Harness makers need a sealed connector housing for four thin wires in a car. It is the wire-side half, delivered assembled but without terminals or wires. The harness maker pushes in crimped terminals by hand. The car assembler later mates it, often by feel, with an existing header.

Each terminal needs a second hold that also proves it is home, and the connector must not mate until that hold is set. Terminals turned upside down must be refused. A further control must prove full mating, then guard against accidental release. Everything must reopen for repair.

The maker moulds plastics and rubber. Its filled plastics want walls of about 0.8 mm, and nothing is machined after moulding.

| Item | Target or limit |
|---|---|
| Yearly volume | 2,000,000 |
| Price, assembled | 0.35 euro |
| Size as delivered | 30 x 17.5 x 16.5 mm |
| Mass | 3 g |
| Header wall | inside 11.1 x 6.5 mm, R2, 16.5 mm deep; outside 13.1 x 8.3 mm |
| Header guides | 8.7 mm between coding ribs low on the sides; 6.2 mm high |
| Header catch | stub on top, 1.9 mm wide, 1.2 mm high, catching 11.8 mm from the floor |
| Header tabs | 0.5 mm, pitch 1.8 mm |
| Terminal | body 1.0 x 1.35 x 8.2 mm; ridge 0.7 wide, 0.3 high along one top edge; crimp 1.45 mm |
| Wire | 1.15 to 1.35 mm across |
| Repair pin | 0.8 mm square |
| Mating force | 50 N at most |
| Pull on mated connector | holds 110 N |
| Force to move either control | 10 to 30 N |
| Push on a blocked control | holds 40 N |
| Thumb force to unlatch | 30 N at most |
| Sealing when mated | IP67; 0.5 bar for 10 s |
| Temperature | -40 to 125 °C |

---

### What has to hold, and against what

I measure back from the mating face and up from the axis of the tab row. Leak pressure is a small load: 0.05 N/mm² on 11.1 x 6.5 mm is 3.6 N. The hard cases are the 110 N pull on the mated connector and a 40 N push on a control that ought to refuse.

### 1. Two shells, because the header wall hides the seal

The header wall must slide between an inner nose and an outer skirt, with a seal on the nose.

- **One shell:** the skirt would cover the seal's groove, so no side slide could form it. The seal would need a retainer in front and the wire seal a cover behind: two extra pieces.
- **Two shells:** the groove lies open on the inner housing. One outer shield gives the skirt, closes the rear and guides the wires. This wins.

The skirt is 15.1 x 10.5 mm: the header's 13.1 x 8.3 mm, plus 0.2 mm clearance at each side and 0.3 mm above and below at the mouth, plus 0.8 mm walls. Low pads bring the nose to 8.6 x 6.1 mm, for the 8.7 x 6.2 mm guides.

Both shells are PA6 with 30% glass. Polyamide 46 would keep more stiffness when hot, but it costs more, and the price aim decides.

### 2. Four wires share one seal

With a separate seal on each wire, a 0.8 mm wall at 1.8 mm pitch leaves a 1.0 mm bore, less than the 1.35 mm wire. So one silicone grommet carries four holes.

Its lips have a 0.9 mm bore, which grips the smallest wire by 0.25 mm on diameter. The pocket leaves 0.8 mm behind the grommet, because wires and heat make the rubber grow. A boss on the shield keeps it in.

### 3. The header seal squeezes sideways

A face seal would load the latch for life and lose squeeze with the latch's play. A ring seal round the nose does neither.

The seat is 8.8 x 4.2 mm with R0.85 corners, 1.15 mm inside the header bore all round, corners included. The seal is 1.6 mm thick across its lips, so the squeeze is (1.6 - 1.15) / 1.6 = 28%.

### 4. The first hold is a lance in each roof

Cavities are 1.05 mm wide, which leaves walls of 0.75 mm beside the terminals' bodies; the round ways for the crimps behind them leave 0.3 mm. The plastic wants about 0.8 mm, but pitch and crimp allow 0.35 mm at most, so a filling study has to show that these necks fill. A step along one upper corner refuses a terminal that is turned over.

A lance 4.7 mm long and about 0.7 mm thick rises 0.3 mm as the terminal passes. Its strain is about 1.5 x 0.7 x 0.3 / 4.7² = 1.4%. A window in the front face lets a tool lift it, and lets mould steel reach its tip.

### 5. The second hold stands in the header's way

A flap on a film hinge would save a piece. But a hinge 0.3 mm thick and 1 mm long, bent 90 degrees, strains 0.3 x 1.57 / 2 = 24%, and filled polyamide breaks near 3%.

So a separate slide crosses the nose from the side. Open, its four teeth stand clear of the cavities, two in line with the walls between them and two outside the row. Closed, they stand behind the terminals. That needs half a pitch, or one and a half.

- **0.9 mm travel:** the open head would lie about 1.3 mm below the skirt's outside, hard to see or reach.
- **2.7 mm travel:** the open head stands flush with a raised rim on the shield, and its legs cross the path of the header wall, so the connector can't mate.

A terminal that is not home blocks its tooth. The tooth is 0.825 x 1.3 mm at its root, so 40 N gives 37 MPa of shear. A spring finger drops into one of two notches. For repair, the pin goes through a 1.6 mm window opposite and pushes the slide back.

### 6. The latch opens by a push down

A plain arm rooted behind the header's rim would have to be pulled up; a thumb on top would only press it tighter. So the latch is a frame that rocks. The pad goes down behind and the crossbar rises in front.

It hangs on a leaf moulded with the housing, 4.2 mm long, 5.5 mm wide and 0.75 to 0.85 mm thick. A steel spring would add a piece and a trade that the maker lacks.

- Lift needed: stub top 5.35 mm less crossbar underside 4.45 mm = 0.9 mm.
- Angle: 0.9 / 7.9 = 0.114 rad.
- Strain: 0.8 x 0.114 / (2 x 4.2) = 1.1%, and about 1.2% at the thin end.
- Thumb force: 9000 x 0.235 x 0.114 / 4.2 = 57 N·mm, over a 6.9 mm lever = about 8 N.

Two ledges in the shield carry the frame while it rocks and stop it at 9 degrees. There the leaf strains most: 0.8 x 0.157 / (2 x 4.2) = 1.5%, and about 1.7% at the thin end. A beak over its tail keeps the front from diving.

### 7. The proof of mating needs the header's stub

A second slide, the connector position assurance (CPA), runs in the latch and carries the thumb pad. Unmated, the hook on its tongue stands behind the crossbar with 0.5 mm of square overlap. Only the stub, at full mating, lifts the tongue by 0.85 mm and lets the slide go 2.85 mm forward.

A heel under the pad then stands 0.05 mm over a post on the shield, so the latch can't rock. Toothed arms hold both positions.

Both slides are PBT with 30% glass. It takes up little water, so tracks and detents keep their fit. Magenta for the lock and light grey for the CPA show their positions against the dark shells.

### 8. The shells snap together

Two lugs, 0.35 mm high, enter windows in the shield. Slits free the 0.7 mm walls there, which spring 0.27 mm.

### Making the pieces

All six are injection moulded in hardened multi-cavity tools.

- **Shield:** main core from the front, pins from the rear for the wire ways, side slides for windows, grips, beak and collar, and a top slide. It is gated at the hood's front edge, to keep weld lines out of the snap walls.
- **Socket housing:** front and rear cores for cavities and lances; side slides for the lock passages, the seal seat and the latch's underside. Cavities taper 0.5 degrees in height.
- **Radial seal and grommet:** liquid silicone, parted at an end face so that no flash lies on the lips.
- **Secondary lock:** gated at the head, so that fibres run along the legs; a small slide forms the slit behind the finger.
- **CPA:** every face draws up or down, so a two-plate tool is enough.

Only resin, silicone and colour are bought. Header, terminals and wires come from others.

### Assembly

1. Stretch the radial seal over the nose into its seat.
2. Press the grommet to the floor of the rear pocket.
3. Push the housing, rear first, into the shield until both lugs snap.
4. Push the secondary lock through the side window to its first notch.
5. Slide the CPA in from the rear to its first notches.

### Check against the brief

| Target | Verdict |
|---|---|
| 2,000,000 a year | to be tested on the tools; no machining, five straight pushes |
| Price | not costed; served by PA6, the moulded leaf and the absence of metal |
| Size | met: 27 x 15.7 x 14.55 mm, within 30 x 17.5 x 16.5 mm |
| Mass | met: about 2.6 g of the 3 g allowed |
| Header, terminal and wire fits | met on nominal sizes: header walls, guides and wire as above; crossbar ending at 11.7 mm for the catch at 11.8 mm; 0.65 mm holes for 0.5 mm tabs; cavities 1.05 x 1.7 mm for terminals 1.0 x 1.65 mm with their ridge; 1.5 mm ways for 1.45 mm crimps. Terminal and crimp have only 0.05 mm to spare, so their tolerances must be summed before release |
| Repair pin | met: 1.6 x 1.35 mm clear through shield and housing |
| Mating force | to be tested |
| 110 N pull | missed: the latch is estimated to hold about 80 N. At 110 N the lugs would bear 110 / (2 x 1.6 x 0.27) = 127 MPa. The latch must be made stronger and the lugs wider, until a sum shows 110 N for both; a thicker leaf costs thumb force, and the lugs' wider windows must not add to the snap's strain |
| Control forces, lock | missed at the extremes: estimated 15.5 N to close and 12 N to open at usual friction, but just under 10 N when slippery and up to 36 N when rough. The finger also bends too far: its strain is about 1.5 x 0.95 x 0.5 / 4.2² = 4%, and this PBT breaks near 2.5%. The notches' ramps, the tooth's height and the finger's stiffness must be worked out anew together, as a softer finger alone would sink further below 10 N |
| Control forces, CPA | to be tested: estimated 11 to 25 N to close, 12 to 18 N to open |
| 40 N on a blocked control | to be tested: estimated peaks 107 MPa in the lock, 130 MPa in the CPA. Missed if a half-home terminal meets the lock only with its shoulder: the estimated stress rises to 165 MPa, and this PBT breaks near 135 MPa. The lock needs teeth that are thicker from front to back, as wider ones would stand in the cavities when open, or a stronger plastic that takes up as little water; which one has to be worked out |
| Thumb release | 57 / 6.9 = about 8 N on the pad, to be tested. The latch's bridge would take an estimated 45 N, but it is the CPA's stop and not the place to press: the pad's cheeks reach up to it and stand higher |
| Sealing | to be tested |
| Temperature | to be tested |

These weak spots stay open:

- The seal seat has a mould seam on its top and bottom flats. Its step must stay within 0.02 mm, and the leak test must prove it.
- The snap strains the shield to an estimated 2.4% at a window corner, near break in dry polyamide. The new lugs must come with longer slits or rounder window corners that lower it, and first samples need a look for cracks there.

The model below still lacks the changes to latch and lugs, to the detent, and to the lock's teeth or plastic. I won't release it for tooling until all three are in, since each cures a missed target.

design.py (build123d, millimetres) builds the pieces and their assembly, and ends with product, the parts list, where each made piece names the folder of its shop programs. Its other words: bodies: what moves as one, the first standing still; joins: how the copies of a body hold; joints: a tree, each at 0 in the pose drawn; holds_by: the pair that keeps a setting, or hand, or load; stops: copies that meet at the end of a range; loops: pins that close a linkage; followers: pushed along until they touch; order: each copy with the way it comes from, and how far; show: about six seconds of the product at work; stands: false if it is held, hung or bolted down; along: threaded on before the wire is fixed; part_of: the larger machine; limbs: a latch, tab or flap that bends as part of its piece; yearly: how many are made in a year; spec: the ratings, loads, sizes and flows of such a product; turn: leaves its place by turning.

FILE: design.py
"""Sealed four-way automotive receptacle housing, as delivered: both slides open.

x = 0 is the mating face and the wires leave toward -x; y = z = 0 is the axis of the tab row.
A pair of sizes is (from, to) along the axis in its name; an oval is (width, height, corner radius).
"""
from math import atan2, cos, degrees, radians, tan

from build123d import *


WAYS, PITCH = 4, 1.8
LOCK_TRAVEL, CPA_TRAVEL = 1.5 * PITCH, 2.85
WALL, DRAFT, PLAY, EDGE, FINE_EDGE = 0.8, 0.5, 0.1, 0.2, 0.15
FAR = 12  # clear of every piece
DETENT_W = 0.3  # the crest of a detent tooth; a detent is (height, closing ramp, opening ramp)

# Shield
SKIRT, SKIRT_X = (15.1, 10.5, 4), (-5.75, -17.7)  # takes the header's 13.1 x 8.3 wall
MOUTH_LEAD, PRY_R, PRY_DEEP, PRY_ANGLE = (0.3, 0.15), 1.2, 0.4, 25
GUIDE, GUIDE_Y, GUIDE_Z, GUIDE_LEAN = (1, 0.6, 0.1), 5.6, 3.5, 50  # four ribs that guide the corners of the header's wall
HOOD, HOOD_END, HOOD_BLEND = (8.7, 8.6, 1.15), -18.1, (0.25, 0.4)
SCOOP_X, SCOOP_W, SCOOP_R = (-16, -14.7), 6.2, (0.5, 4.5)
LOW_WALL_TOP, LOW_WALL_R = 5.25, (1, 1.4)
BARREL, BACK = (11.8, 6.9, 2.2), -22.6
CHIN_END, CHIN_Z, CHIN_R = -20.4, (-0.7, -1.8), (0.5, 0.8)
CHIN_ROOM_Z = (-1, -2.1)  # slopes over the header's lower lip
SLIT, SLIT_TOP, RELIEF_Y = 0.8, -1.3, 4.6  # free the barrel's sides, which spring over the lugs
ANVIL_X, ANVIL_W, ANVIL_TOP = (-22.4, -24.3), 1.8, 4.45  # carries the closed CPA's heel; its beak holds the latch's tail down
ROCKER_Z, DECK = (4.3, 4.4), 1.9  # front and crest of the two ledges that the latch rocks on; the back wall between them
KEEL_W, KEEL_Z, LEDGE_X, LEDGE_Z = 6.6, -4.4, -21.6, -5.1
NECK, COLLAR, COLLAR_X = (8.1, 3.3, 0.9), (9.1, 4.3, 1.4), (-24.7, -26.8)
FLARE_L, FLARE_RIB = (1.4, 0.8), 0.4
WINDOW_X, WINDOW_H, WINDOW_R = (-10.6, -8.35), 5.7, 0.6
LOBE_X, LOBE_Z, LOBE_R = -7.15, (1.05, 2.8), 0.3  # lets the lock's finger through
RIM_W, RIM_HIGH, LOBE_RIM = 0.8, 0.45, 3 / 4
RELEASE_X, RELEASE_Z, RELEASE_R = (-10.1, -8.5), (0.7, 2.3), 0.3  # for the 0.8 square release pin
GRIP_X, GRIP_R, RIBS, RIB_PITCH, RIB_W, RIB_HIGH = -15.1, (2.25, 2.35), 7, 0.65, 0.4, 0.2
NOTCH_W, NOTCH_END, NOTCH_R = 3, -8.2, 0.5

# Socket housing
NOSE, NOSE_W, NOSE_LEAD = (10.6, 5.9, 1.7), 8.4, (0.2, 0.4)
EAR_END, NEAR_EAR_Z, FAR_EAR_Z = -3.05, -0.3, 0  # over the ribs of the header's coding A
PAD_HIGH, PAD_W, PAD_FRONT, PAD_RAMP = 0.1, 0.9, -0.9, 0.5  # 8.6 x 6.1 in the header's 8.7 x 6.2 datums
PAD_Y, PAD_Z, SPINE_END = 3.1, -2.25, -6.6
DIAL_X, DIAL_R, DIAL_DEEP, DIAL_BAR, TICKS, TICK, INDEX = -5.55, 1.5, 0.15, 0.4, 12, (0.7, 0.25), (0.45, 0.25)
TAB_HOLE, FUNNEL, FUNNEL_DEEP, FRONT_WALL = 0.65, 1.3, 0.35, 0.85  # for 0.50 tabs; the wall sets the terminal back
PROBE_Y, PROBE_Z = (-3.4, 4.1), (0.75, 2.35)  # for the tester's 1.3 x 0.5 blades, which reach 1.6 in
PROBE_LEAD = (0.3, 0.15)  # thickens the roof behind its edge
FLUTE_Y, FLUTE_R, FLUTE_L = 0.1, 0.5, 1.8  # a flute in that roof for each blade, whose row lies off centre
CORING_Y, CORING_Z, CORING_DEEP, CORING_DRAFT = (0.25, 3.75), (-2.4, -1.4), 1.6, 10  # the draft thickens their walls
UNDER_X, UNDER_Y, UNDER_Z = (-7.7, -3.1), (0.4, 3.4), -1.4
CAVITY_W, CAVITY_Z = 1.05, (-0.55, 1.15)  # for the 0.50 terminal's box; polished pins, drafted in height
KEY_Y, KEY_Z = -0.25, 0.85  # a step beside the terminal's top ridge refuses a turned terminal
WIRE_WAY, WIRE_Z, WIRE_END, CAVITY_LEAD = 1.5, 0.2, -13, (0.6, 0.15)  # for the insulation crimp; the grommet lies on this axis
LANCE_X, LANCE_Y, LANCE_BACK, LANCE_LIP = (-2.1, -6.8), (-0.25, 0.5), (1.65, 1.85, 1.9), 0.4  # its back at lip, ramp and root; 0.2 of spare lift
LANCE_CATCH, LANCE_RAMP = 0.3, 1.5
STEP_X, SEAT, SEAT_X, FLANGE_END = -10.9, (8.8, 4.2, 0.85), (-11.8, -15.2), -16  # 1.15 inside the header's 11.1 x 6.5 R2 bore all round
TAIL, POCKET, POCKET_X, POCKET_LEAD = (10.2, 5, 1.5), (8, 3.1, 1), -17.8, (0.5, 0.2)
LUG_X, LUG_H, LUG_HIGH = (-19.9, -18.8), 1.6, 0.35  # the shield springs 0.27 over each; its windows have round corners against cracks

# Latch, on the socket housing
LATCH_X, LATCH_W, LATCH_Z = (-9.95, -23.1), 6.6, (4.45, 7.35)
FLOOR, KNEE_X, RAIL_TIP_Z = 5.25, -17.6, 6.1
RIM_X, STUB_TOP, STUB_SLOT = -16.75, 5.35, 2.3  # for the header's rim and its 1.9 x 1.2 stub
BAR_END, BAR_LEAD, BAR_TIP_Z = -11.7, 0.8, (STUB_TOP + 0.15, STUB_TOP + 0.3)
WEB_X, WEB_Z, WEB_W, WEB_T = (-17.5, -21.7), 2.95, 5.5, (0.75, 0.85)  # a leaf from its foot to its head
TIE_TOP, TIE_R, ROCK = 3.75, 0.35, 9  # the head runs on under the shield's beak; 6.7 degrees free the stub
TRACK_W, TRACK_TOP, CATCH_X = 4.3, 6.7, -17.5
LIP_GAP, LIP_END = 3.2, -18  # the lips run on to the tail and keep the CPA from tilting
BRIDGE_X, BRIDGE_TOP, WING_Y, WING_Z = (-21.3, -20.1), 7.4, (0.65, 2.55), (7.8, 7.55)  # the CPA's stop; the thumb presses the CPA's pad
BUMPER_X, BUMPER_H = (-19.4, -18.8), 0.25

# Secondary lock, drawn closed
HEAD_X, HEAD_H, HEAD_NOTCH = (-10.45, -8.55), 5.3, (0.35, 0.4, 1.4)
LEG_X, LEG_Z, TOOTH_W, TOOTH_Z = (-10.45, -9.15), (1.2, 2.45), 0.55, 0.6
SPUR_W = CAVITY_W / 2 + KEY_Y  # each tooth is stepped like the cavity, to bear 40 N against a terminal that isn't home
LEG_TIP_Y, LEG_TIP_Z = (-0.8, 5), 2.05  # runs under the roof; the 5.25 long release pin pushes it
FINGER_X, FINGER_Y, FINGER_TIP = (-8.8, -7.75), (-5.1, -3.7), 0.8
DETENT, DETENT_Y, DETENT_BEND = (0.55, 32, 62), 0.3, 7
PIN_X, PIN_Z, PIN_R, PIN_FLAT, PIN_END = -9.45, -1.95, 0.65, -2.05, 2.5

# CPA, drawn open
THUMB_X, THUMB_W, THUMB_H, THUMB_R, THUMB_EDGE = (-27, -26), 10.3, 4, (1.4, 0.5), 0.25
CHEEK_END, CHEEK_Y, CHEEK_TOP, CHEEK_R = -21.4, (3.4, 4.5), (8.7, 7.9), (1, 1.5)
OPENING_W, OPENING_X, BLOCK_W, BLOCK_WALL = 5.5, -25.3, 3, 0.65
TONGUE_W, TONGUE_T, TONGUE_X, TONGUE_TAPER, TONGUE_BEND = 1.6, (0.85, 1.2), (-11.1, -22.5), 2.5, 6.5  # thicker at the hook, which takes the thumb's push
HOOK_L, HOOK_DEEP, HOOK_RAMP, HOOK_TOE = 0.6, 0.8, 0.4, 0.25  # the stub lifts it 0.85, its square face needs 0.5
HEEL_LEAD = (0.5, 0.25)  # rides up onto the shield's anvil
ARM_W, BARB, BARB_BEND = (0.85, 0.6), (0.5, 43, 57), 5  # tapered arms with detent teeth, which hold with 10 to 30 N

# Seals; a lip is (height, foot, crest)
SEAL_L, SEAL_BODY, SEAL_LIP, SEAL_PITCH = 3.3, (0.15, 0.75), (0.75, 0.9, 0.35), 1.3  # for the header's 11.1 x 6.5 bore
GROMMET_L, GROMMET_GAP, GROMMET_LIP, GROMMET_PITCH, GROMMET_HOLE = 2.6, 0.15, (0.35, 0.9, 0.3), 1.2, 1.4
GROMMET_ROOM = 0.8  # the wires stretch the grommet toward the shield's boss
INNER_LIP = (0.25, 0.9, 0.3)  # grips the seat, or a wire of 1.15 to 1.35

ROW = [(i - (WAYS - 1) / 2) * PITCH for i in range(WAYS)]
AXIS_Z, TAIL_END, ACROSS = SKIRT[1] / 2, BACK + WALL, (-FAR, FAR)
PIVOT_X, PIVOT_Z = sum(WEB_X) / 2, WEB_Z + sum(WEB_T) / 4
STOP_Z = PIVOT_Z + (LATCH_Z[0] - PIVOT_Z) / cos(radians(ROCK)) - (PIVOT_X - BACK) * tan(radians(ROCK))  # the rockers' rear ends
SLIDE_Z = (FLOOR + PLAY / 2, TRACK_TOP - PLAY)
ARM_Y, GROMMET_X = TRACK_W / 2 - PLAY, POCKET_X - GROMMET_L


def both(width, middle=0):
    return middle - width / 2, middle + width / 2


def grown(size, by):
    """A pair or an oval, larger all round."""
    if len(size) == 2:
        return min(size) - by, max(size) + by
    return size[0] + 2 * by, size[1] + 2 * by, size[2] + by


def box(x, y, z):
    return Solid.make_box(*(abs(b - a) for a, b in (x, y, z)), Plane((min(x), min(y), min(z))))


def corners(u, v, radius):
    return [(u[0], v[0], radius), (u[1], v[0], radius), (u[1], v[1], radius), (u[0], v[1], radius)]


def outline(points):
    """A polygon; a point's third number is its radius."""
    with BuildSketch() as sketch:
        with BuildLine():
            Polyline([p[:2] for p in points], close=True)
        make_face()
        for u, v, radius in (p for p in points if len(p) == 3):
            fillet(sketch.vertices().sort_by_distance((u, v, 0))[0], radius)
    return sketch.sketch


def slab(axis, span, points):
    """An outline on the other two axes, extruded over span."""
    plane = {"X": Plane.YZ.offset(min(span)), "Y": Plane.XZ.offset(-max(span)), "Z": Plane.XY.offset(min(span))}[axis]
    with BuildPart() as part:
        with BuildSketch(plane):
            add(outline(points))
        extrude(amount=max(span) - min(span), dir=plane.z_dir)
    return part.part


def oval(size, x, y=0, z=0, draft=0):
    """A rounded rectangle extruded from x[0] to x[1], narrowing by the draft."""
    way = 1 if x[1] > x[0] else -1
    with BuildPart() as part:
        with BuildSketch(Plane((x[0], y, z), x_dir=(0, way, 0), z_dir=(way, 0, 0))):
            RectangleRounded(*size)
        extrude(amount=abs(x[1] - x[0]), taper=draft)
    return part.part


def pair(solid):
    """A feature and its twin on the other side."""
    return [solid, solid.mirror(Plane.XZ)]


def sharp(part, x=(-3 * FAR, FAR), y=ACROSS, z=ACROSS):
    """The sharp edges that lie within these pairs."""
    def is_sharp(edge):
        normals = [face.normal_at(edge @ 0.5) for face in part.faces() if edge in face.edges()]
        return normals[0].get_angle(normals[-1]) > 5

    zone = box(*(grown(span, 0.01) for span in (x, y, z)))
    return part.edges().filter_by(lambda edge: all(zone.is_inside(edge @ t) for t in (0, 0.5, 1)) and is_sharp(edge))


def funnel(size, x, lead, z=0):
    """The lead-in (long, deep) to an oval hole whose mouth is at x; long is negative if the hole runs rearward."""
    long, deep = lead
    return oval(grown(size, deep), (x, x + 1.2 * long), z=z, draft=degrees(atan2(deep, abs(long))))


def terminal_way(x, y, wire_end, lead=None):
    """A keyed way for the terminal's box, narrowing from x[0] to x[1], with a round way for its wire."""
    slack = (x[1] - x[0]) * tan(radians(DRAFT))
    sections = [(x[0], 0, slack), (x[1], 0, 0)]
    if lead:
        sections[:1] = (x[0], lead[1], slack + lead[1]), (x[0] + lead[0], 0, slack)
    with BuildPart() as way:
        for at, wider, higher in sections:
            (near, far), (low, high), key = both(CAVITY_W + 2 * wider, y), grown(CAVITY_Z, higher), (y + KEY_Y - wider, KEY_Z + higher)
            with BuildSketch(Plane.YZ.offset(at)):
                add(outline([(near, low, PLAY), (far, low, PLAY), (far, high), (key[0], high), key, (near, key[1])]))
        loft(ruled=True)
        with BuildSketch(Plane((wire_end, y, WIRE_Z), z_dir=(-1, 0, 0))):
            Circle(WIRE_WAY / 2)
        extrude(amount=wire_end - x[0])
    return way.part


def tooth(detent, face, at):
    """A detent tooth on a face, as (out, along) points: square behind, ramped the way its slide closes."""
    high, closing, _ = detent
    return [(face, at), (face + high, at, PLAY / 2), (face + high, at + DETENT_W), (face, at + DETENT_W + high / tan(radians(closing)))]


def notches(detent, face, wall, at, travel):
    """The wall beside that tooth: the open notch ends square and stops it, the closed one is ramped both ways."""
    deep, closed, end = face + detent[0] + PLAY / 2, at + travel, tooth(detent, face, at)[-1][1]
    return [(wall, at), (deep, at), (deep, at + DETENT_W), (wall, end),
            (wall, closed - (deep - wall) / tan(radians(detent[2]))), (deep, closed), (deep, closed + DETENT_W), (wall, end + travel)]


def swapped(points):
    return [(v, u, *radius) for u, v, *radius in points]


def anvil():
    """A post behind the back wall, with a beak over the latch's tail."""
    (tip, end), post, under = ANVIL_X, LATCH_X[1] - PLAY, TIE_TOP + PLAY
    return slab("Y", both(ANVIL_W), [(BACK, 0), (BACK, DECK), (post, DECK, EDGE), (post, under, PLAY), (tip - EDGE, under), (tip, under + EDGE),
                                     (tip, ANVIL_TOP), (end, ANVIL_TOP, EDGE), (COLLAR_X[0], COLLAR[1] / 2 - EDGE), (COLLAR_X[0], 0)])


def shield_room():
    """What the shield leaves free for header, housing and latch."""
    front, floor, chin = SKIRT_X[0], SKIRT_X[1] + WALL, CHIN_END + WALL
    bore, arch, seat = grown(SKIRT, -WALL), (HOOD[0] - 2 * WALL, HOOD[1] - WALL, HOOD[2] - WALL), grown(TAIL, PLAY)
    rocker = [(floor, 0), (floor, ROCKER_Z[0], 2 * EDGE), (PIVOT_X, ROCKER_Z[1]), (BACK, STOP_Z), (BACK, 0)]
    with BuildPart() as gap:
        add(oval(grown(BARREL, SLIT), (floor, CHIN_END - EDGE)))
        add([box((floor, BACK), both(KEEL_W), ACROSS), box((floor, BACK), ACROSS, (0, FAR))], mode=Mode.SUBTRACT)
    with BuildPart() as relief:  # round the barrel's sides
        add(oval(bore, (front, chin), draft=DRAFT))
        add(box((floor, BACK), ACROSS, ACROSS), mode=Mode.INTERSECT)
        add(slab("X", (floor, BACK), corners(both(2 * RELIEF_Y), (0, FAR), EDGE)), mode=Mode.SUBTRACT)
        add(gap.part)
        add(oval(BARREL, (floor, BACK)), mode=Mode.SUBTRACT)
        fillet(sharp(relief.part, y=both(2 * RELIEF_Y), z=(0, FAR)).filter_by(lambda edge: abs((edge % 0.5).X) > 0.9), 1.5 * EDGE)
    with BuildPart() as channel:
        add(oval(arch, (front, BACK), z=arch[1] / 2, draft=DRAFT))
        add(slab("Y", ACROSS, rocker), mode=Mode.SUBTRACT)
        add(slab("X", (floor, BACK), corners(both(WEB_W + EDGE), (DECK, LATCH_Z[1]), 3 * EDGE)))
    with BuildPart() as room:
        add(oval(bore, (front, chin), draft=DRAFT))
        add(slab("Y", ACROSS, [(floor, FAR), (floor, CHIN_ROOM_Z[0]), (chin, CHIN_ROOM_Z[1]), (chin, FAR)]), mode=Mode.SUBTRACT)
        add([oval(seat, (floor + PLAY, TAIL_END), draft=DRAFT), funnel(seat, floor, (-2 * EDGE, EDGE)), relief.part, channel.part])
        add(pair(slab("X", (floor, BACK), corners(both(SLIT, (KEEL_W + SLIT) / 2), (-BARREL[1] / 2 - SLIT, SLIT_TOP), SLIT / 2.1))))
        with BuildSketch(Plane.YZ.offset(front - MOUTH_LEAD[0] - PLAY)):  # ribs that guide the header's wall
            with Locations(Location((GUIDE_Y, GUIDE_Z), GUIDE_LEAN)):
                RectangleRounded(*GUIDE, align=(Align.MIN, Align.CENTER))
            mirror(about=Plane.XZ)
            mirror(about=Plane.YZ)
        extrude(amount=floor - front + MOUTH_LEAD[0] + PLAY, mode=Mode.SUBTRACT)
        add([funnel(size, front, (-MOUTH_LEAD[0], MOUTH_LEAD[1]), z) for size, z in ((bore, 0), (arch, arch[1] / 2))])
        with BuildSketch(Plane((front, PRY_R - PRY_DEEP - bore[0] / 2, 0), z_dir=(-1, 0, 0))):  # room for a screwdriver
            Circle(PRY_R)
        extrude(amount=PRY_R, taper=PRY_ANGLE)
    return room.part


def wire_entries():
    """Four keyed entries, whose roofs flare in pairs; the keys begin where the flares end."""
    rear, front, low, top = COLLAR_X[1], POCKET_X - GROMMET_ROOM, KEY_Z, COLLAR[1] / 2 + PLAY
    with BuildPart() as entries:
        add([terminal_way((rear, front), y, front) for y in ROW])
        add(pair(slab("Y", (FLARE_RIB / 2, ROW[-1] + WIRE_WAY / 2), [(rear, low), (rear + FLARE_L[0], low), (rear + FLARE_L[1], top), (rear, top)])))
    return entries.part


def lock_window(by):
    """The window round the lock's head, with a lobe for its finger."""
    with BuildPart() as window:
        with BuildSketch(Plane.XZ.offset(NOSE[0] / 2)):
            add(outline(corners(grown(WINDOW_X, by), grown(both(WINDOW_H), by), WINDOW_R + by)))
            add(outline(corners(grown((sum(WINDOW_X) / 2, LOBE_X), by * LOBE_RIM), grown(LOBE_Z, by * LOBE_RIM), LOBE_R + by * LOBE_RIM)))
        extrude(amount=FAR)
    return window.part

def make_shield():
    """Skirt and hood in front, barrel and collared wire guide behind."""
    (front, step), (corner, apex) = SKIRT_X, SCOOP_X
    with BuildPart() as skirt:
        add(oval(SKIRT, (front, BACK), draft=DRAFT))
        add(slab("Y", ACROSS, [(0, FAR), (step, FAR), (step, CHIN_Z[0], CHIN_R[0]), (CHIN_END, CHIN_Z[1], CHIN_R[1]), (CHIN_END, -FAR), (0, -FAR)]), mode=Mode.INTERSECT)
        fillet(sharp(skirt.part, x=(step, BACK)), EDGE)
    with BuildPart() as hood:
        add(oval(HOOD, (front, BACK), z=HOOD[1] / 2, draft=DRAFT))
        add(slab("Y", ACROSS, [(0, FAR), (HOOD_END, FAR), (HOOD_END, LOW_WALL_TOP, LOW_WALL_R[0]), (BACK, LOW_WALL_TOP, LOW_WALL_R[1]), (BACK, -FAR), (0, -FAR)]), mode=Mode.INTERSECT)
        add(oval(BARREL, (step + WALL, BACK)))
        fillet(sharp(hood.part, z=both(EDGE, BARREL[1] / 2)).sort_by(SortBy.LENGTH)[-2:], HOOD_BLEND[1])
        fillet(sharp(hood.part, x=(HOOD_END, BACK)), EDGE)
    with BuildPart() as rim:
        add(lock_window(RIM_W))
        add(oval(grown(SKIRT, RIM_HIGH), SKIRT_X), mode=Mode.INTERSECT)
        add(lock_window(0), mode=Mode.SUBTRACT)
        fillet(sharp(rim.part, y=(-FAR, -NOSE[0] / 2 - PLAY)), EDGE)
    with BuildPart() as grips:
        with BuildSketch(Plane.XZ):
            with Locations((GRIP_X, 0)):
                Ellipse(*GRIP_R)
                with GridLocations(RIB_PITCH, 0, RIBS, 1):
                    Rectangle(RIB_W, FAR, mode=Mode.INTERSECT)
        extrude(amount=FAR, both=True)
        add(oval(grown(SKIRT, RIB_HIGH), SKIRT_X, draft=DRAFT), mode=Mode.INTERSECT)
    with BuildPart() as guide:
        add(oval(COLLAR, COLLAR_X))
        fillet(sharp(guide.part), EDGE)
        add(oval(NECK, (BACK, COLLAR_X[0])))
    with BuildPart() as shield:
        add([skirt.part, hood.part])
        fillet(sharp(shield.part, z=both(2 * EDGE, AXIS_Z - PLAY)).sort_by(SortBy.LENGTH)[-2:], HOOD_BLEND[0])
        fillet(sharp(shield.part, x=(front, front)), EDGE)
        add(box((step, BACK), both(KEEL_W), (LEDGE_Z, CHIN_ROOM_Z[1])))
        add(slab("Y", ACROSS, [(step, -FAR), (step, -AXIS_Z), (LEDGE_X, KEEL_Z, 2 * EDGE), (LEDGE_X, -FAR)]), mode=Mode.SUBTRACT)
        add(lock_window(EDGE), mode=Mode.SUBTRACT)
        add([guide.part, rim.part, grips.part])
        add(shield_room(), mode=Mode.SUBTRACT)
        add([anvil(), oval(grown(POCKET, -PLAY / 2), (TAIL_END, GROMMET_X - GROMMET_ROOM), z=WIRE_Z, draft=10 * DRAFT)])  # the boss keeps the grommet in
        add(wire_entries(), mode=Mode.SUBTRACT)
        half = SCOOP_W / 2
        add(slab("Z", (HOOD[1] - HOOD[2], FAR), [(BACK, -half), (corner, -half, SCOOP_R[0]), (apex, 0, SCOOP_R[1]), (corner, half, SCOOP_R[0]), (BACK, half)]), mode=Mode.SUBTRACT)
        add(slab("Z", (-FAR, 0), corners((NOTCH_END, 0), both(NOTCH_W), NOTCH_R)), mode=Mode.SUBTRACT)
        add(slab("Y", (0, FAR), corners(RELEASE_X, RELEASE_Z, RELEASE_R)), mode=Mode.SUBTRACT)
        add(slab("Y", ACROSS, corners(grown(LUG_X, PLAY), both(LUG_H + 3 * PLAY), 1.5 * EDGE)), mode=Mode.SUBTRACT)
    return shield.part

def cavities():
    """The grommet's pocket and the four terminal cavities, whose roofs dip at the lances."""
    (tip, root), roof = LANCE_X, CAVITY_Z[1]
    with BuildPart() as room:
        add([terminal_way((POCKET_X, -FRONT_WALL), y, WIRE_END, CAVITY_LEAD) for y in ROW])
        add(slab("Y", ACROSS, [(0, roof - LANCE_CATCH), (tip, roof - LANCE_CATCH), (tip - LANCE_RAMP, roof - PLAY / 2), (root - WALL, roof + PLAY), (0, FAR)]), mode=Mode.SUBTRACT)
        add([oval(POCKET, (TAIL_END, POCKET_X), z=WIRE_Z, draft=DRAFT), funnel(POCKET, TAIL_END, POCKET_LEAD, WIRE_Z)])
    return room.part


def front_openings():
    """The probe window round the lances, the funnelled tab holes and two corings."""
    (tip, root), roof, lip, ceiling = LANCE_X, CAVITY_Z[1], LANCE_X[0] + LANCE_LIP, PROBE_Z[1] - PROBE_LEAD[1]
    lance = [(tip, 0), (tip, roof - PLAY), (lip, roof), *zip((lip, tip - LANCE_RAMP, root), LANCE_BACK), (root, 0)]
    with BuildPart() as room:
        add(oval((PROBE_Y[1] - PROBE_Y[0], PROBE_Z[1] - PROBE_Z[0], PLAY), (0, root), sum(PROBE_Y) / 2, sum(PROBE_Z) / 2, DRAFT))
        add(slab("Y", ACROSS, [(0, PROBE_Z[1]), (-PROBE_LEAD[0], ceiling), (root, ceiling - PLAY / 2), (root, FAR)]), mode=Mode.SUBTRACT)
        for y in ROW:
            add(slab("Y", [y + side for side in LANCE_Y], lance), mode=Mode.SUBTRACT)
            add(box((0, -FRONT_WALL), both(TAB_HOLE, y), both(TAB_HOLE)))
            for x, size in ((0, FUNNEL), (-FUNNEL_DEEP, TAB_HOLE)):
                with BuildSketch(Plane.YZ.shift_origin((0, y, 0)).offset(x)):
                    Rectangle(size, size)
            loft()
        with BuildSketch(Plane.YZ):
            with Locations(*((y + FLUTE_Y, PROBE_Z[1] - FLUTE_R) for y in ROW)):
                Circle(FLUTE_R)
            Rectangle(FAR, 2 * (ceiling - PLAY), mode=Mode.SUBTRACT)
        extrude(amount=-FLUTE_L, taper=DRAFT)
        with BuildSketch(Plane.YZ):
            with Locations(*((side * sum(CORING_Y) / 2, sum(CORING_Z) / 2) for side in (-1, 1))):
                Rectangle(CORING_Y[1] - CORING_Y[0], CORING_Z[1] - CORING_Z[0])
        extrude(amount=-CORING_DEEP, taper=CORING_DRAFT)
    return room.part


def guide_section(by):
    """The lock's half-round guide leg, or its passage."""
    with BuildSketch() as section:
        with Locations((PIN_X, PIN_Z)):
            Circle(PIN_R + by)
        split(bisect_by=Plane.XZ.offset(by - PIN_FLAT), keep=Keep.BOTTOM)
    return section.sketch


def lock_passages():
    """From the near side, a passage over the terminals with an open mouth for the finger's root, and a half-round one under them."""
    end = ROW[-1] + CAVITY_W / 2 + PLAY
    with BuildPart() as passages:
        with BuildSketch(Plane.XZ.offset(-end)):
            add(outline(corners(grown(LEG_X, PLAY), grown((TOOTH_Z, LEG_TIP_Z), PLAY), PLAY / 2)))
            add(guide_section(PLAY))
        extrude(amount=end + NOSE_W / 2, taper=-DRAFT)
        add(box((LEG_X[0] - PLAY, FINGER_X[1] + PLAY / 2), (-NOSE_W / 2, LEG_TIP_Y[0] + 3 * EDGE), (KEY_Z, NOSE[1] / 2)))
    return passages.part


def release_hole():
    """Lets the release pin through to the leg from anywhere in the shield's window."""
    return box((LEG_X[0] - PLAY, RELEASE_X[1]), (LEG_TIP_Y[1] - LOCK_TRAVEL - PLAY, NOSE[0] / 2), (FAR_EAR_Z + WALL, LEG_TIP_Z + PLAY))


def detent_window():
    """The finger's slot with its two notches."""
    rear, wall = LEG_X[1], FINGER_X[1] + PLAY / 2
    side = notches(DETENT, FINGER_X[1], wall, DETENT_Y - LOCK_TRAVEL, LOCK_TRAVEL)
    far = side[-1][1] + EDGE
    return slab("Z", (KEY_Z, NOSE[1] / 2), [(rear, side[0][1]), *side, (wall, far), (rear, far)])


def latch_track():
    """The slot for the header's stub, a stepped notch through the leaf's head for hook and beak, and the CPA's track under lips and bridge."""
    rear, half = LATCH_X[1], STUB_SLOT / 2
    mouth = half + (BAR_END - rear) * tan(radians(DRAFT))
    with BuildPart() as track:
        add(slab("Z", (LATCH_Z[0], FLOOR), [(BAR_END, -half, EDGE), (BAR_END, half, EDGE), (rear, mouth), (rear, -mouth)]))
        for x, z in ((BRIDGE_X[0], TIE_TOP + 1.5 * EDGE), (ANVIL_X[0] + PLAY, TIE_TOP)):
            add(slab("X", (x, rear), [(-half, FLOOR), (-half, z, TIE_R), (half, z, TIE_R), (half, FLOOR)]))
        add(box((LIP_END, rear), both(TRACK_W), (FLOOR, TRACK_TOP)))
    return track.part


def latch():
    """Two rails on a floor, joined by the crossbar and the winged bridge. The leaf carries it from the rear."""
    (front, rear), (low, top), (foot, head), deck, flange = LATCH_X, LATCH_Z, WEB_X, TAIL[1] / 2, NOSE[1] / 2
    lead, (thin, thick) = front - BAR_LEAD, (WEB_Z + t for t in WEB_T)
    under, over = (WEB_Z - deck) / 2.1, (low - thick) / 2.1  # both slots end in full radii
    rail = [(front, RAIL_TIP_Z, EDGE), (KNEE_X, top), (rear, top, EDGE), (rear, low, EDGE), (lead, low), (front, BAR_TIP_Z[0])]
    leaf = [(FLANGE_END, deck), (FLANGE_END, flange), (RIM_X, flange, 1.5 * EDGE), (RIM_X, thin, 2 * EDGE), (head, thick, over), (head, low, over),
            (PIVOT_X, low), (PIVOT_X, FLOOR), (rear, FLOOR), (rear, WEB_Z, EDGE), (foot, WEB_Z, under), (foot, deck, under), (POCKET_X, deck), (POCKET_X, deck - EDGE)]
    with BuildPart() as wing:
        add(slab("X", BRIDGE_X, [(WING_Y[0], TRACK_TOP), (WING_Y[1], TRACK_TOP), (WING_Y[1], WING_Z[1]), (WING_Y[0], WING_Z[0])]))
        fillet(sharp(wing.part, z=(top, FAR)), FINE_EDGE)
    with BuildPart() as frame:
        add(slab("Y", both(LATCH_W), rail))
        chamfer(frame.edges().group_by(Axis.Z)[-1].filter_by(Axis.X), EDGE)
        for x, width in (((front, LIP_END), TRACK_W), (LATCH_X, LIP_GAP)):
            add(box(x, both(width), (FLOOR, FAR)), mode=Mode.SUBTRACT)
        add(pair(slab("Z", ACROSS, [(front, TRACK_W / 2 + EDGE), (lead, LATCH_W / 2), (front, LATCH_W / 2)])), mode=Mode.SUBTRACT)
        side = notches(BARB, ARM_Y, TRACK_W / 2, CATCH_X, CPA_TRAVEL)
        add(pair(slab("Z", (FLOOR, FAR), swapped([(0, side[0][1]), *side, (0, side[-1][1])]))), mode=Mode.SUBTRACT)
        add([slab("Y", both(WEB_W), leaf), slab("Y", both(TRACK_W), [(lead, FLOOR), (lead, low), *((front, z) for z in BAR_TIP_Z)])])
        add([*pair(wing.part), slab("Y", both(TRACK_W), [(BRIDGE_X[0], TRACK_TOP), (BRIDGE_X[1], TRACK_TOP), (BRIDGE_X[1], BRIDGE_TOP, EDGE), (BRIDGE_X[0], BRIDGE_TOP, EDGE)])])
        add(pair(slab("Z", (FLOOR, FLOOR + BUMPER_H), [(BUMPER_X[0], LATCH_W / 2), (BUMPER_X[1], LATCH_W / 2 + PLAY), (BUMPER_X[1], LATCH_W / 2)])))
    return frame.part


def pad(face, end):
    """The profile of a centring pad on that face, ramped at its front."""
    out = PAD_HIGH if face > 0 else -PAD_HIGH
    return [(PAD_FRONT, face), (PAD_FRONT - PAD_RAMP, face + out), (end, face + out), (end, face)]


def make_housing():
    """Coded nose, seal seat, flange and tail, with the latch on top."""
    side, top, flank = NOSE_W / 2, NOSE[1] / 2, TAIL[0] / 2
    lug = [(LUG_X[0], flank), (LUG_X[1] - EDGE, flank + LUG_HIGH), (LUG_X[1], flank + LUG_HIGH), (LUG_X[1], flank)]
    with BuildPart() as housing:
        add(oval(NOSE, (0, FLANGE_END)))
        add([box((0, STEP_X), (-FAR, -side), (-FAR, NEAR_EAR_Z)), box((0, STEP_X), (side, FAR), (-FAR, FAR_EAR_Z))], mode=Mode.SUBTRACT)
        face = housing.faces().sort_by(Axis.X)[-1]
        chamfer(face.edges(), *NOSE_LEAD, reference=face)
        add([box((EAR_END, STEP_X), (-FAR, -side), ACROSS), box(SEAT_X, ACROSS, ACROSS)], mode=Mode.SUBTRACT)
        add([oval(SEAT, SEAT_X), oval(TAIL, (FLANGE_END, TAIL_END))])
        chamfer(housing.faces().sort_by(Axis.X)[0].edges(), EDGE)
        add([latch(), *pair(slab("Z", both(LUG_H), lug))])
        add([slab("Y", both(PAD_W), pad(top, SPINE_END)), *pair(slab("Z", both(PAD_W, PAD_Z), pad(side, EAR_END)))])
        for z in (top, -top):
            add(pair(slab("Y", both(PAD_W, PAD_Y), pad(z, EAR_END))))
        add([cavities(), front_openings(), detent_window(), latch_track(), lock_passages(), release_hole(), *pair(box(UNDER_X, UNDER_Y, (-FAR, UNDER_Z)))], mode=Mode.SUBTRACT)
        with BuildSketch(Plane((DIAL_X, -side, 0), x_dir=(1, 0, 0), z_dir=(0, 1, 0))):  # the date dial's face, ticks and index
            Circle(DIAL_R)
            Rectangle(2 * DIAL_R, DIAL_BAR, mode=Mode.SUBTRACT)
            with PolarLocations(DIAL_R, TICKS):
                Rectangle(*TICK, mode=Mode.SUBTRACT)
            with Locations((-DIAL_R - INDEX[0] / 2, 0)):
                Rectangle(*INDEX)
        extrude(amount=DIAL_DEEP, mode=Mode.SUBTRACT)
    return housing.part


def make_lock():
    """Head, toothed leg, guide leg, and a tapered detent finger on a solid root."""
    seat, face, (rear, front), (butt, root), (low, top), (step, end) = -NOSE_W / 2, -NOSE[0] / 2, FINGER_X, FINGER_Y, LEG_Z, LEG_TIP_Y
    slit, catch = (rear - LEG_X[1]) / 2.1, tooth(DETENT, front, DETENT_Y)
    finger = [(LEG_X[0] + EDGE, butt), (HEAD_X[1], butt), (front, seat), *catch, (front - FINGER_TIP, catch[-1][1]), (rear, root, slit),
              (LEG_X[1], root, slit), (LEG_X[1], step), (LEG_X[0] + EDGE, step)]
    leg = [(seat, low), (end, low, EDGE), (end, LEG_TIP_Z, EDGE), (step + 2 * EDGE, LEG_TIP_Z), (step, top), (seat, top)]
    with BuildPart() as spring:
        add(slab("Z", LEG_Z, finger))
        add(slab("X", (LEG_X[0], 0), [(butt, top - 2 * EDGE), (seat, top), (butt, top)]), mode=Mode.SUBTRACT)  # leads into the shield's lobe
    back, flank, spur = *both(TOOTH_W), TOOTH_W / 2 + SPUR_W
    with BuildPart() as stop:
        add(slab("X", LEG_X, [(back - EDGE, LEG_TIP_Z), (back - EDGE, low), (back, low, PLAY), (back, TOOTH_Z), (flank, TOOTH_Z), (flank, KEY_Z, PLAY),
                              (spur, KEY_Z), (spur, low, PLAY), (spur + EDGE, low), (spur + EDGE, LEG_TIP_Z)]))
        chamfer(stop.faces().sort_by(Axis.X)[0].edges(), PLAY)  # leads the terminals past
    with BuildPart() as lock:
        add(oval(NOSE, HEAD_X))
        fillet(sharp(lock.part), EDGE)
        add(box(HEAD_X, (face, seat), both(HEAD_H)), mode=Mode.INTERSECT)
        add(box((HEAD_X[1] - HEAD_NOTCH[0], HEAD_X[1]), (seat - HEAD_NOTCH[1], seat), both(HEAD_NOTCH[2])), mode=Mode.SUBTRACT)
        add([slab("X", LEG_X, leg), spring.part, *(Pos(0, y) * stop.part for y in ROW)])
        with BuildSketch(Plane.XZ.offset(-PIN_END)):
            add(guide_section(0))
        extrude(amount=PIN_END - seat)
        chamfer(sharp(lock.part, y=(PIN_END, PIN_END), z=(-FAR, 0)), EDGE)
    return lock.part

def make_cpa():
    """Thumb pad with cheeks, a heel that blocks the latch when closed, hooked tongue and two detent arms."""
    (back, face), (low, top), (inner, outer), (tip, root) = THUMB_X, SLIDE_Z, CHEEK_Y, TONGUE_X
    half, block_end, hook = THUMB_W / 2, BRIDGE_X[0] - CPA_TRAVEL, BAR_END - PLAY / 2
    (slim, stout), sole, toe, heel = (low + t for t in TONGUE_T), low - HOOK_DEEP, ANVIL_X[1] - 2 * EDGE, ANVIL_TOP + PLAY / 2
    tongue = [(root, low), (root, top), (root + TONGUE_TAPER, slim), ((root + hook) / 2, slim), (hook - 3 * HOOK_L, stout), (hook - HOOK_L / 2, stout), (tip, slim, EDGE), (tip, low, EDGE),
              (hook, low), (hook, sole + HOOK_TOE), (hook - HOOK_TOE, sole), (hook - HOOK_L, sole), (hook - HOOK_L - HOOK_RAMP, low)]
    slot, barb = (ARM_Y - ARM_W[0] - TONGUE_W / 2) / 2.1, tooth(BARB, ARM_Y, CATCH_X)
    arm = swapped([(0, OPENING_X), (ARM_Y, OPENING_X), *barb, (ARM_Y - ARM_W[1], barb[-1][1]), (ARM_Y - ARM_W[0], root - EDGE, slot),
                   (TONGUE_W / 2, root - EDGE, slot), (TONGUE_W / 2, root), (0, root)])
    with BuildPart() as cheeks:
        for x, z in zip((face, CHEEK_END), CHEEK_TOP):
            with BuildSketch(Plane.YZ.offset(x)):
                add(outline([(-outer, 0), (outer, 0), (outer, z, CHEEK_R[0]), (-outer, z, CHEEK_R[0])]))
        loft()
        add(slab("Y", ACROSS, [(back, low), (CHEEK_END, low, CHEEK_R[1]), (CHEEK_END, FAR), (back, FAR)]), mode=Mode.INTERSECT)
        fillet([edge for edge in sharp(cheeks.part) if edge.center().X > face + PLAY], EDGE)
        add(box((face, CHEEK_END), (-inner, inner), (0, LATCH_Z[1] + PLAY)), mode=Mode.SUBTRACT)
        add(slab("Z", (0, FAR), corners((OPENING_X, 0), both(OPENING_W), EDGE)), mode=Mode.SUBTRACT)
        fillet(sharp(cheeks.part, (OPENING_X, CHEEK_END), both(OPENING_W), (LATCH_Z[1] + EDGE, FAR)), FINE_EDGE)
    with BuildPart() as block:
        add(slab("Z", (low, FAR), corners((back + EDGE, block_end), both(BLOCK_W), 1.5 * EDGE)))
        add(slab("Y", ACROSS, [(face, 0), (CHEEK_END, 0), (CHEEK_END, CHEEK_TOP[1]), (face, CHEEK_TOP[0])]), mode=Mode.INTERSECT)
        fillet(sharp(block.part, z=(LATCH_Z[1], FAR)).filter_by(lambda edge: edge.center().X > face + PLAY), FINE_EDGE)
    with BuildPart() as cpa:
        add(slab("X", THUMB_X, [(-half, low, THUMB_R[1]), (half, low, THUMB_R[1]), (half, low + THUMB_H, THUMB_R[0]), (-half, low + THUMB_H, THUMB_R[0])]))
        fillet(sharp(cpa.part), THUMB_EDGE)
        add([cheeks.part, block.part, box((sum(THUMB_X) / 2, face), both(2 * (outer - EDGE)), SLIDE_Z)])
        add([slab("Y", both(TONGUE_W), tongue), *pair(slab("Z", SLIDE_Z, arm))])
        add(slab("Z", (top, FAR), corners((face, block_end - BLOCK_WALL), both(BLOCK_W - 2 * BLOCK_WALL), EDGE)), mode=Mode.SUBTRACT)
        add(slab("Y", both(ANVIL_W), [(back + THUMB_EDGE, low), (back + THUMB_EDGE, heel, EDGE), (toe - HEEL_LEAD[0], heel), (toe, heel + HEEL_LEAD[1]), (toe, low)]))
    return cpa.part


def lips(base, way, lip, pitch, length):
    """Two rounded lips on a face of that length, as (along, out) points."""
    high, foot, crest = lip
    tip = base + way * high
    return [point for x in both(pitch, length / 2) for point in ((x - foot / 2, base), (x - crest / 2, tip, crest / 2.5), (x + crest / 2, tip, crest / 2.5), (x + foot / 2, base))]


def band(size, section):
    """A section (along, out) swept round an oval."""
    with BuildPart() as part:
        with BuildSketch(Plane.YZ, mode=Mode.PRIVATE) as path:
            RectangleRounded(*size)
        with BuildSketch(Plane.XZ.shift_origin((0, 0, size[1] / 2))):
            add(outline(section))
        sweep(path=path.sketch.wire())
    return part.part


def make_radial_seal():
    inner, outer = SEAL_BODY
    inside = [(0, inner), *lips(inner, -1, INNER_LIP, SEAL_PITCH, SEAL_L), (SEAL_L, inner)]
    return band(SEAT, [(0, outer), *lips(outer, 1, SEAL_LIP, SEAL_PITCH, SEAL_L), (SEAL_L, outer), *inside[::-1]])


def make_grommet():
    body, mouth = grown(POCKET, -GROMMET_GAP), WIRE_WAY / 2
    with BuildPart() as grommet:
        add(oval(body, (0, GROMMET_L)))
        add(band(body, [(0, -EDGE), (0, 0), *lips(0, 1, GROMMET_LIP, GROMMET_PITCH, GROMMET_L), (GROMMET_L, 0), (GROMMET_L, -EDGE)]))
        for y in ROW:
            with BuildSketch(Plane.XY.shift_origin((0, y, 0))):
                add(outline([(0, 0), (0, mouth), *lips(GROMMET_HOLE / 2, -1, INNER_LIP, GROMMET_PITCH, GROMMET_L)[1:-1], (GROMMET_L, mouth), (GROMMET_L, 0)]))
            revolve(axis=Axis((0, y, 0), (1, 0, 0)), mode=Mode.SUBTRACT)
    return grommet.part


def limb(name, of, x, y, z, root, axis, angle):
    return {"name": name, "of": of, "box": [[f(span) for span in (x, y, z)] for f in (min, max)], "at": [root[0], root[1], AXIS_Z + root[2]], "axis": axis, "range": [0, angle]}


if __name__ == "__main__":
    assembly = Compound(children=[
        Location((0, 0, AXIS_Z)) * make_shield(),  # Shield-1
        Location((0, 0, AXIS_Z)) * make_housing(),  # Socket housing-1
        Location((SEAT_X[1] + PLAY / 2, 0, AXIS_Z)) * make_radial_seal(),  # Radial seal-1
        Location((GROMMET_X, 0, AXIS_Z + WIRE_Z)) * make_grommet(),  # Grommet-1
        Location((0, -LOCK_TRAVEL, AXIS_Z)) * make_lock(),  # Secondary lock-1
        Location((0, 0, AXIS_Z)) * make_cpa(),  # CPA-1
    ])

product = {
    "name": "Sealed four-way automotive connector housing",
    "yearly": 2000000,
    "pieces": {
        "Shield": {"folder": "shield", "material": "PA6-GF30", "finish": "#4a4a4a plastic"},
        "Socket housing": {"folder": "socket_housing", "material": "PA6-GF30", "finish": "#4a4a4a plastic"},
        "Radial seal": {"folder": "radial_seal", "material": "silicone", "finish": "#a01010 rubber"},
        "Grommet": {"folder": "grommet", "material": "silicone", "finish": "#3080e0 rubber"},
        "Secondary lock": {"folder": "secondary_lock", "material": "PBT-GF30", "finish": "#b0089c plastic"},
        "CPA": {"folder": "cpa", "material": "PBT-GF30", "finish": "#b4b4b4 plastic"},
    },
    "bodies": {"frame": ["Shield-1", "Socket housing-1", "Radial seal-1", "Grommet-1"], "lock": ["Secondary lock-1"], "cpa": ["CPA-1"]},
    "joins": [["Socket housing-1", "Shield-1", "snap"]],
    "joints": [
        {"name": "lock", "type": "slide", "on": "frame", "moves": "lock", "at": [PIN_X, 0, AXIS_Z], "axis": [0, 1, 0], "range": [0, LOCK_TRAVEL],
         "holds_by": ["Secondary lock-1", "Socket housing-1"]},  # at 0 the square end of the open notch stops its tooth
        # The CPA slides in the latch and rocks with it, but only while open: closed, its heel stands on the shield's anvil
        {"name": "cpa", "type": "turn-slide", "on": "frame", "moves": "cpa", "at": [PIVOT_X, 0, AXIS_Z + PIVOT_Z], "axis": [1, 0, 0], "about": [0, -1, 0],
         "range": {"slide": [0, CPA_TRAVEL], "turn": [0, ROCK]}, "holds_by": ["CPA-1", "latch"]},  # at 0 the square ends of the open notches stop its teeth
    ],

    "limbs": [
        limb("latch", "Socket housing-1", grown(LATCH_X, PLAY), both(HOOD[0]), (WEB_Z, HOOD[1]), (PIVOT_X, 0, PIVOT_Z), [0, -1, 0], ROCK),
        limb("tongue", "CPA-1", (TONGUE_X[1] + PLAY, 0), both(TONGUE_W + EDGE), (TIE_TOP, LATCH_Z[1]), (TONGUE_X[1] + PLAY, 0, SLIDE_Z[0] + TONGUE_T[0] / 2), [0, -1, 0], TONGUE_BEND),
        *[limb(name, "CPA-1", (TONGUE_X[1], BAR_END), (side * (TONGUE_W + EDGE) / 2, side * WEB_W / 2), grown(SLIDE_Z, PLAY),
               (TONGUE_X[1], side * (ARM_Y - ARM_W[0] / 2), sum(SLIDE_Z) / 2), [0, 0, -side], BARB_BEND)
          for name, side in (("near barb", -1), ("far barb", 1))],
        limb("detent", "Secondary lock-1", (FINGER_X[0] - PLAY, LOBE_X), (FINGER_Y[1] + EDGE, LEG_TIP_Y[1]), grown(LEG_Z, PLAY),
             (sum(FINGER_X) / 2, FINGER_Y[1] + EDGE - LOCK_TRAVEL, sum(LEG_Z) / 2), [0, 0, 1], DETENT_BEND),
    ],
    "followers": [
        {"joint": "detent", "between": ["detent", "Socket housing-1"], "toward": -1},
        *[{"joint": name, "between": [name, "latch"], "toward": -1} for name in ("near barb", "far barb")],
        {"joint": "tongue", "between": ["tongue", "latch"], "toward": -1},
    ],
    "loops": [{"type": "slot", "between": ["latch", "cpa"], "at": [x, 0, AXIS_Z + FLOOR], "axis": [0, 1, 0], "along": [1, 0, 0]} for x in (CATCH_X, LATCH_X[1])],
    "stops": [
        {"joint": "lock", "at": LOCK_TRAVEL, "between": ["Secondary lock-1", "Socket housing-1"]},
        {"joint": "cpa.slide", "at": CPA_TRAVEL, "between": ["CPA-1", "latch"]},
        {"joint": "cpa.turn", "at": ROCK, "between": ["latch", "Shield-1"]},
    ],
    "order": [
        {"group": "insert", "steps": [
            {"put": ["Socket housing-1"]},
            {"put": ["Radial seal-1"], "from": [1, 0, 0], "travel": 17},  # stretched over the nose
            {"put": ["Grommet-1"], "from": [-1, 0, 0], "travel": 5}]},
        {"put": ["Shield-1"]},
        {"put": ["@insert"], "from": [1, 0, 0], "travel": 20},
        {"put": ["Secondary lock-1"], "from": [0, -1, 0], "travel": 12},
        {"put": ["CPA-1"], "from": [-1, 0, 0], "travel": 14},
    ],
    "show": [
        {"move": {"lock": LOCK_TRAVEL}, "seconds": 1.7},
        {"move": {"cpa.turn": ROCK}, "seconds": 1.2}, {"move": {"cpa.turn": 0}, "seconds": 0.5},
        {"move": {"cpa.slide": CPA_TRAVEL}, "seconds": 2},
    ],
    "stands": False,
    "part_of": "car wiring harness",
    # It seals, to 0.5 bar, only when wired and mated; header, terminals and wires are sold apart. The mass is the packed one
    "spec": {"size": [27, 15.7, 14.5], "grams": 2.6, "use": "vehicle", "celsius": [-40, 125], "loads": [
        {"joint": "lock", "newtons": 40}, {"joint": "cpa.slide", "newtons": 40},
        *[{"on": "Socket housing-1", "newtons": 50, "way": [way, 0, 0], "at": [0, 0, AXIS_Z + CORING_Z[1] + EDGE]} for way in (-1, 1)],  # mating, unmating
    ]},
}
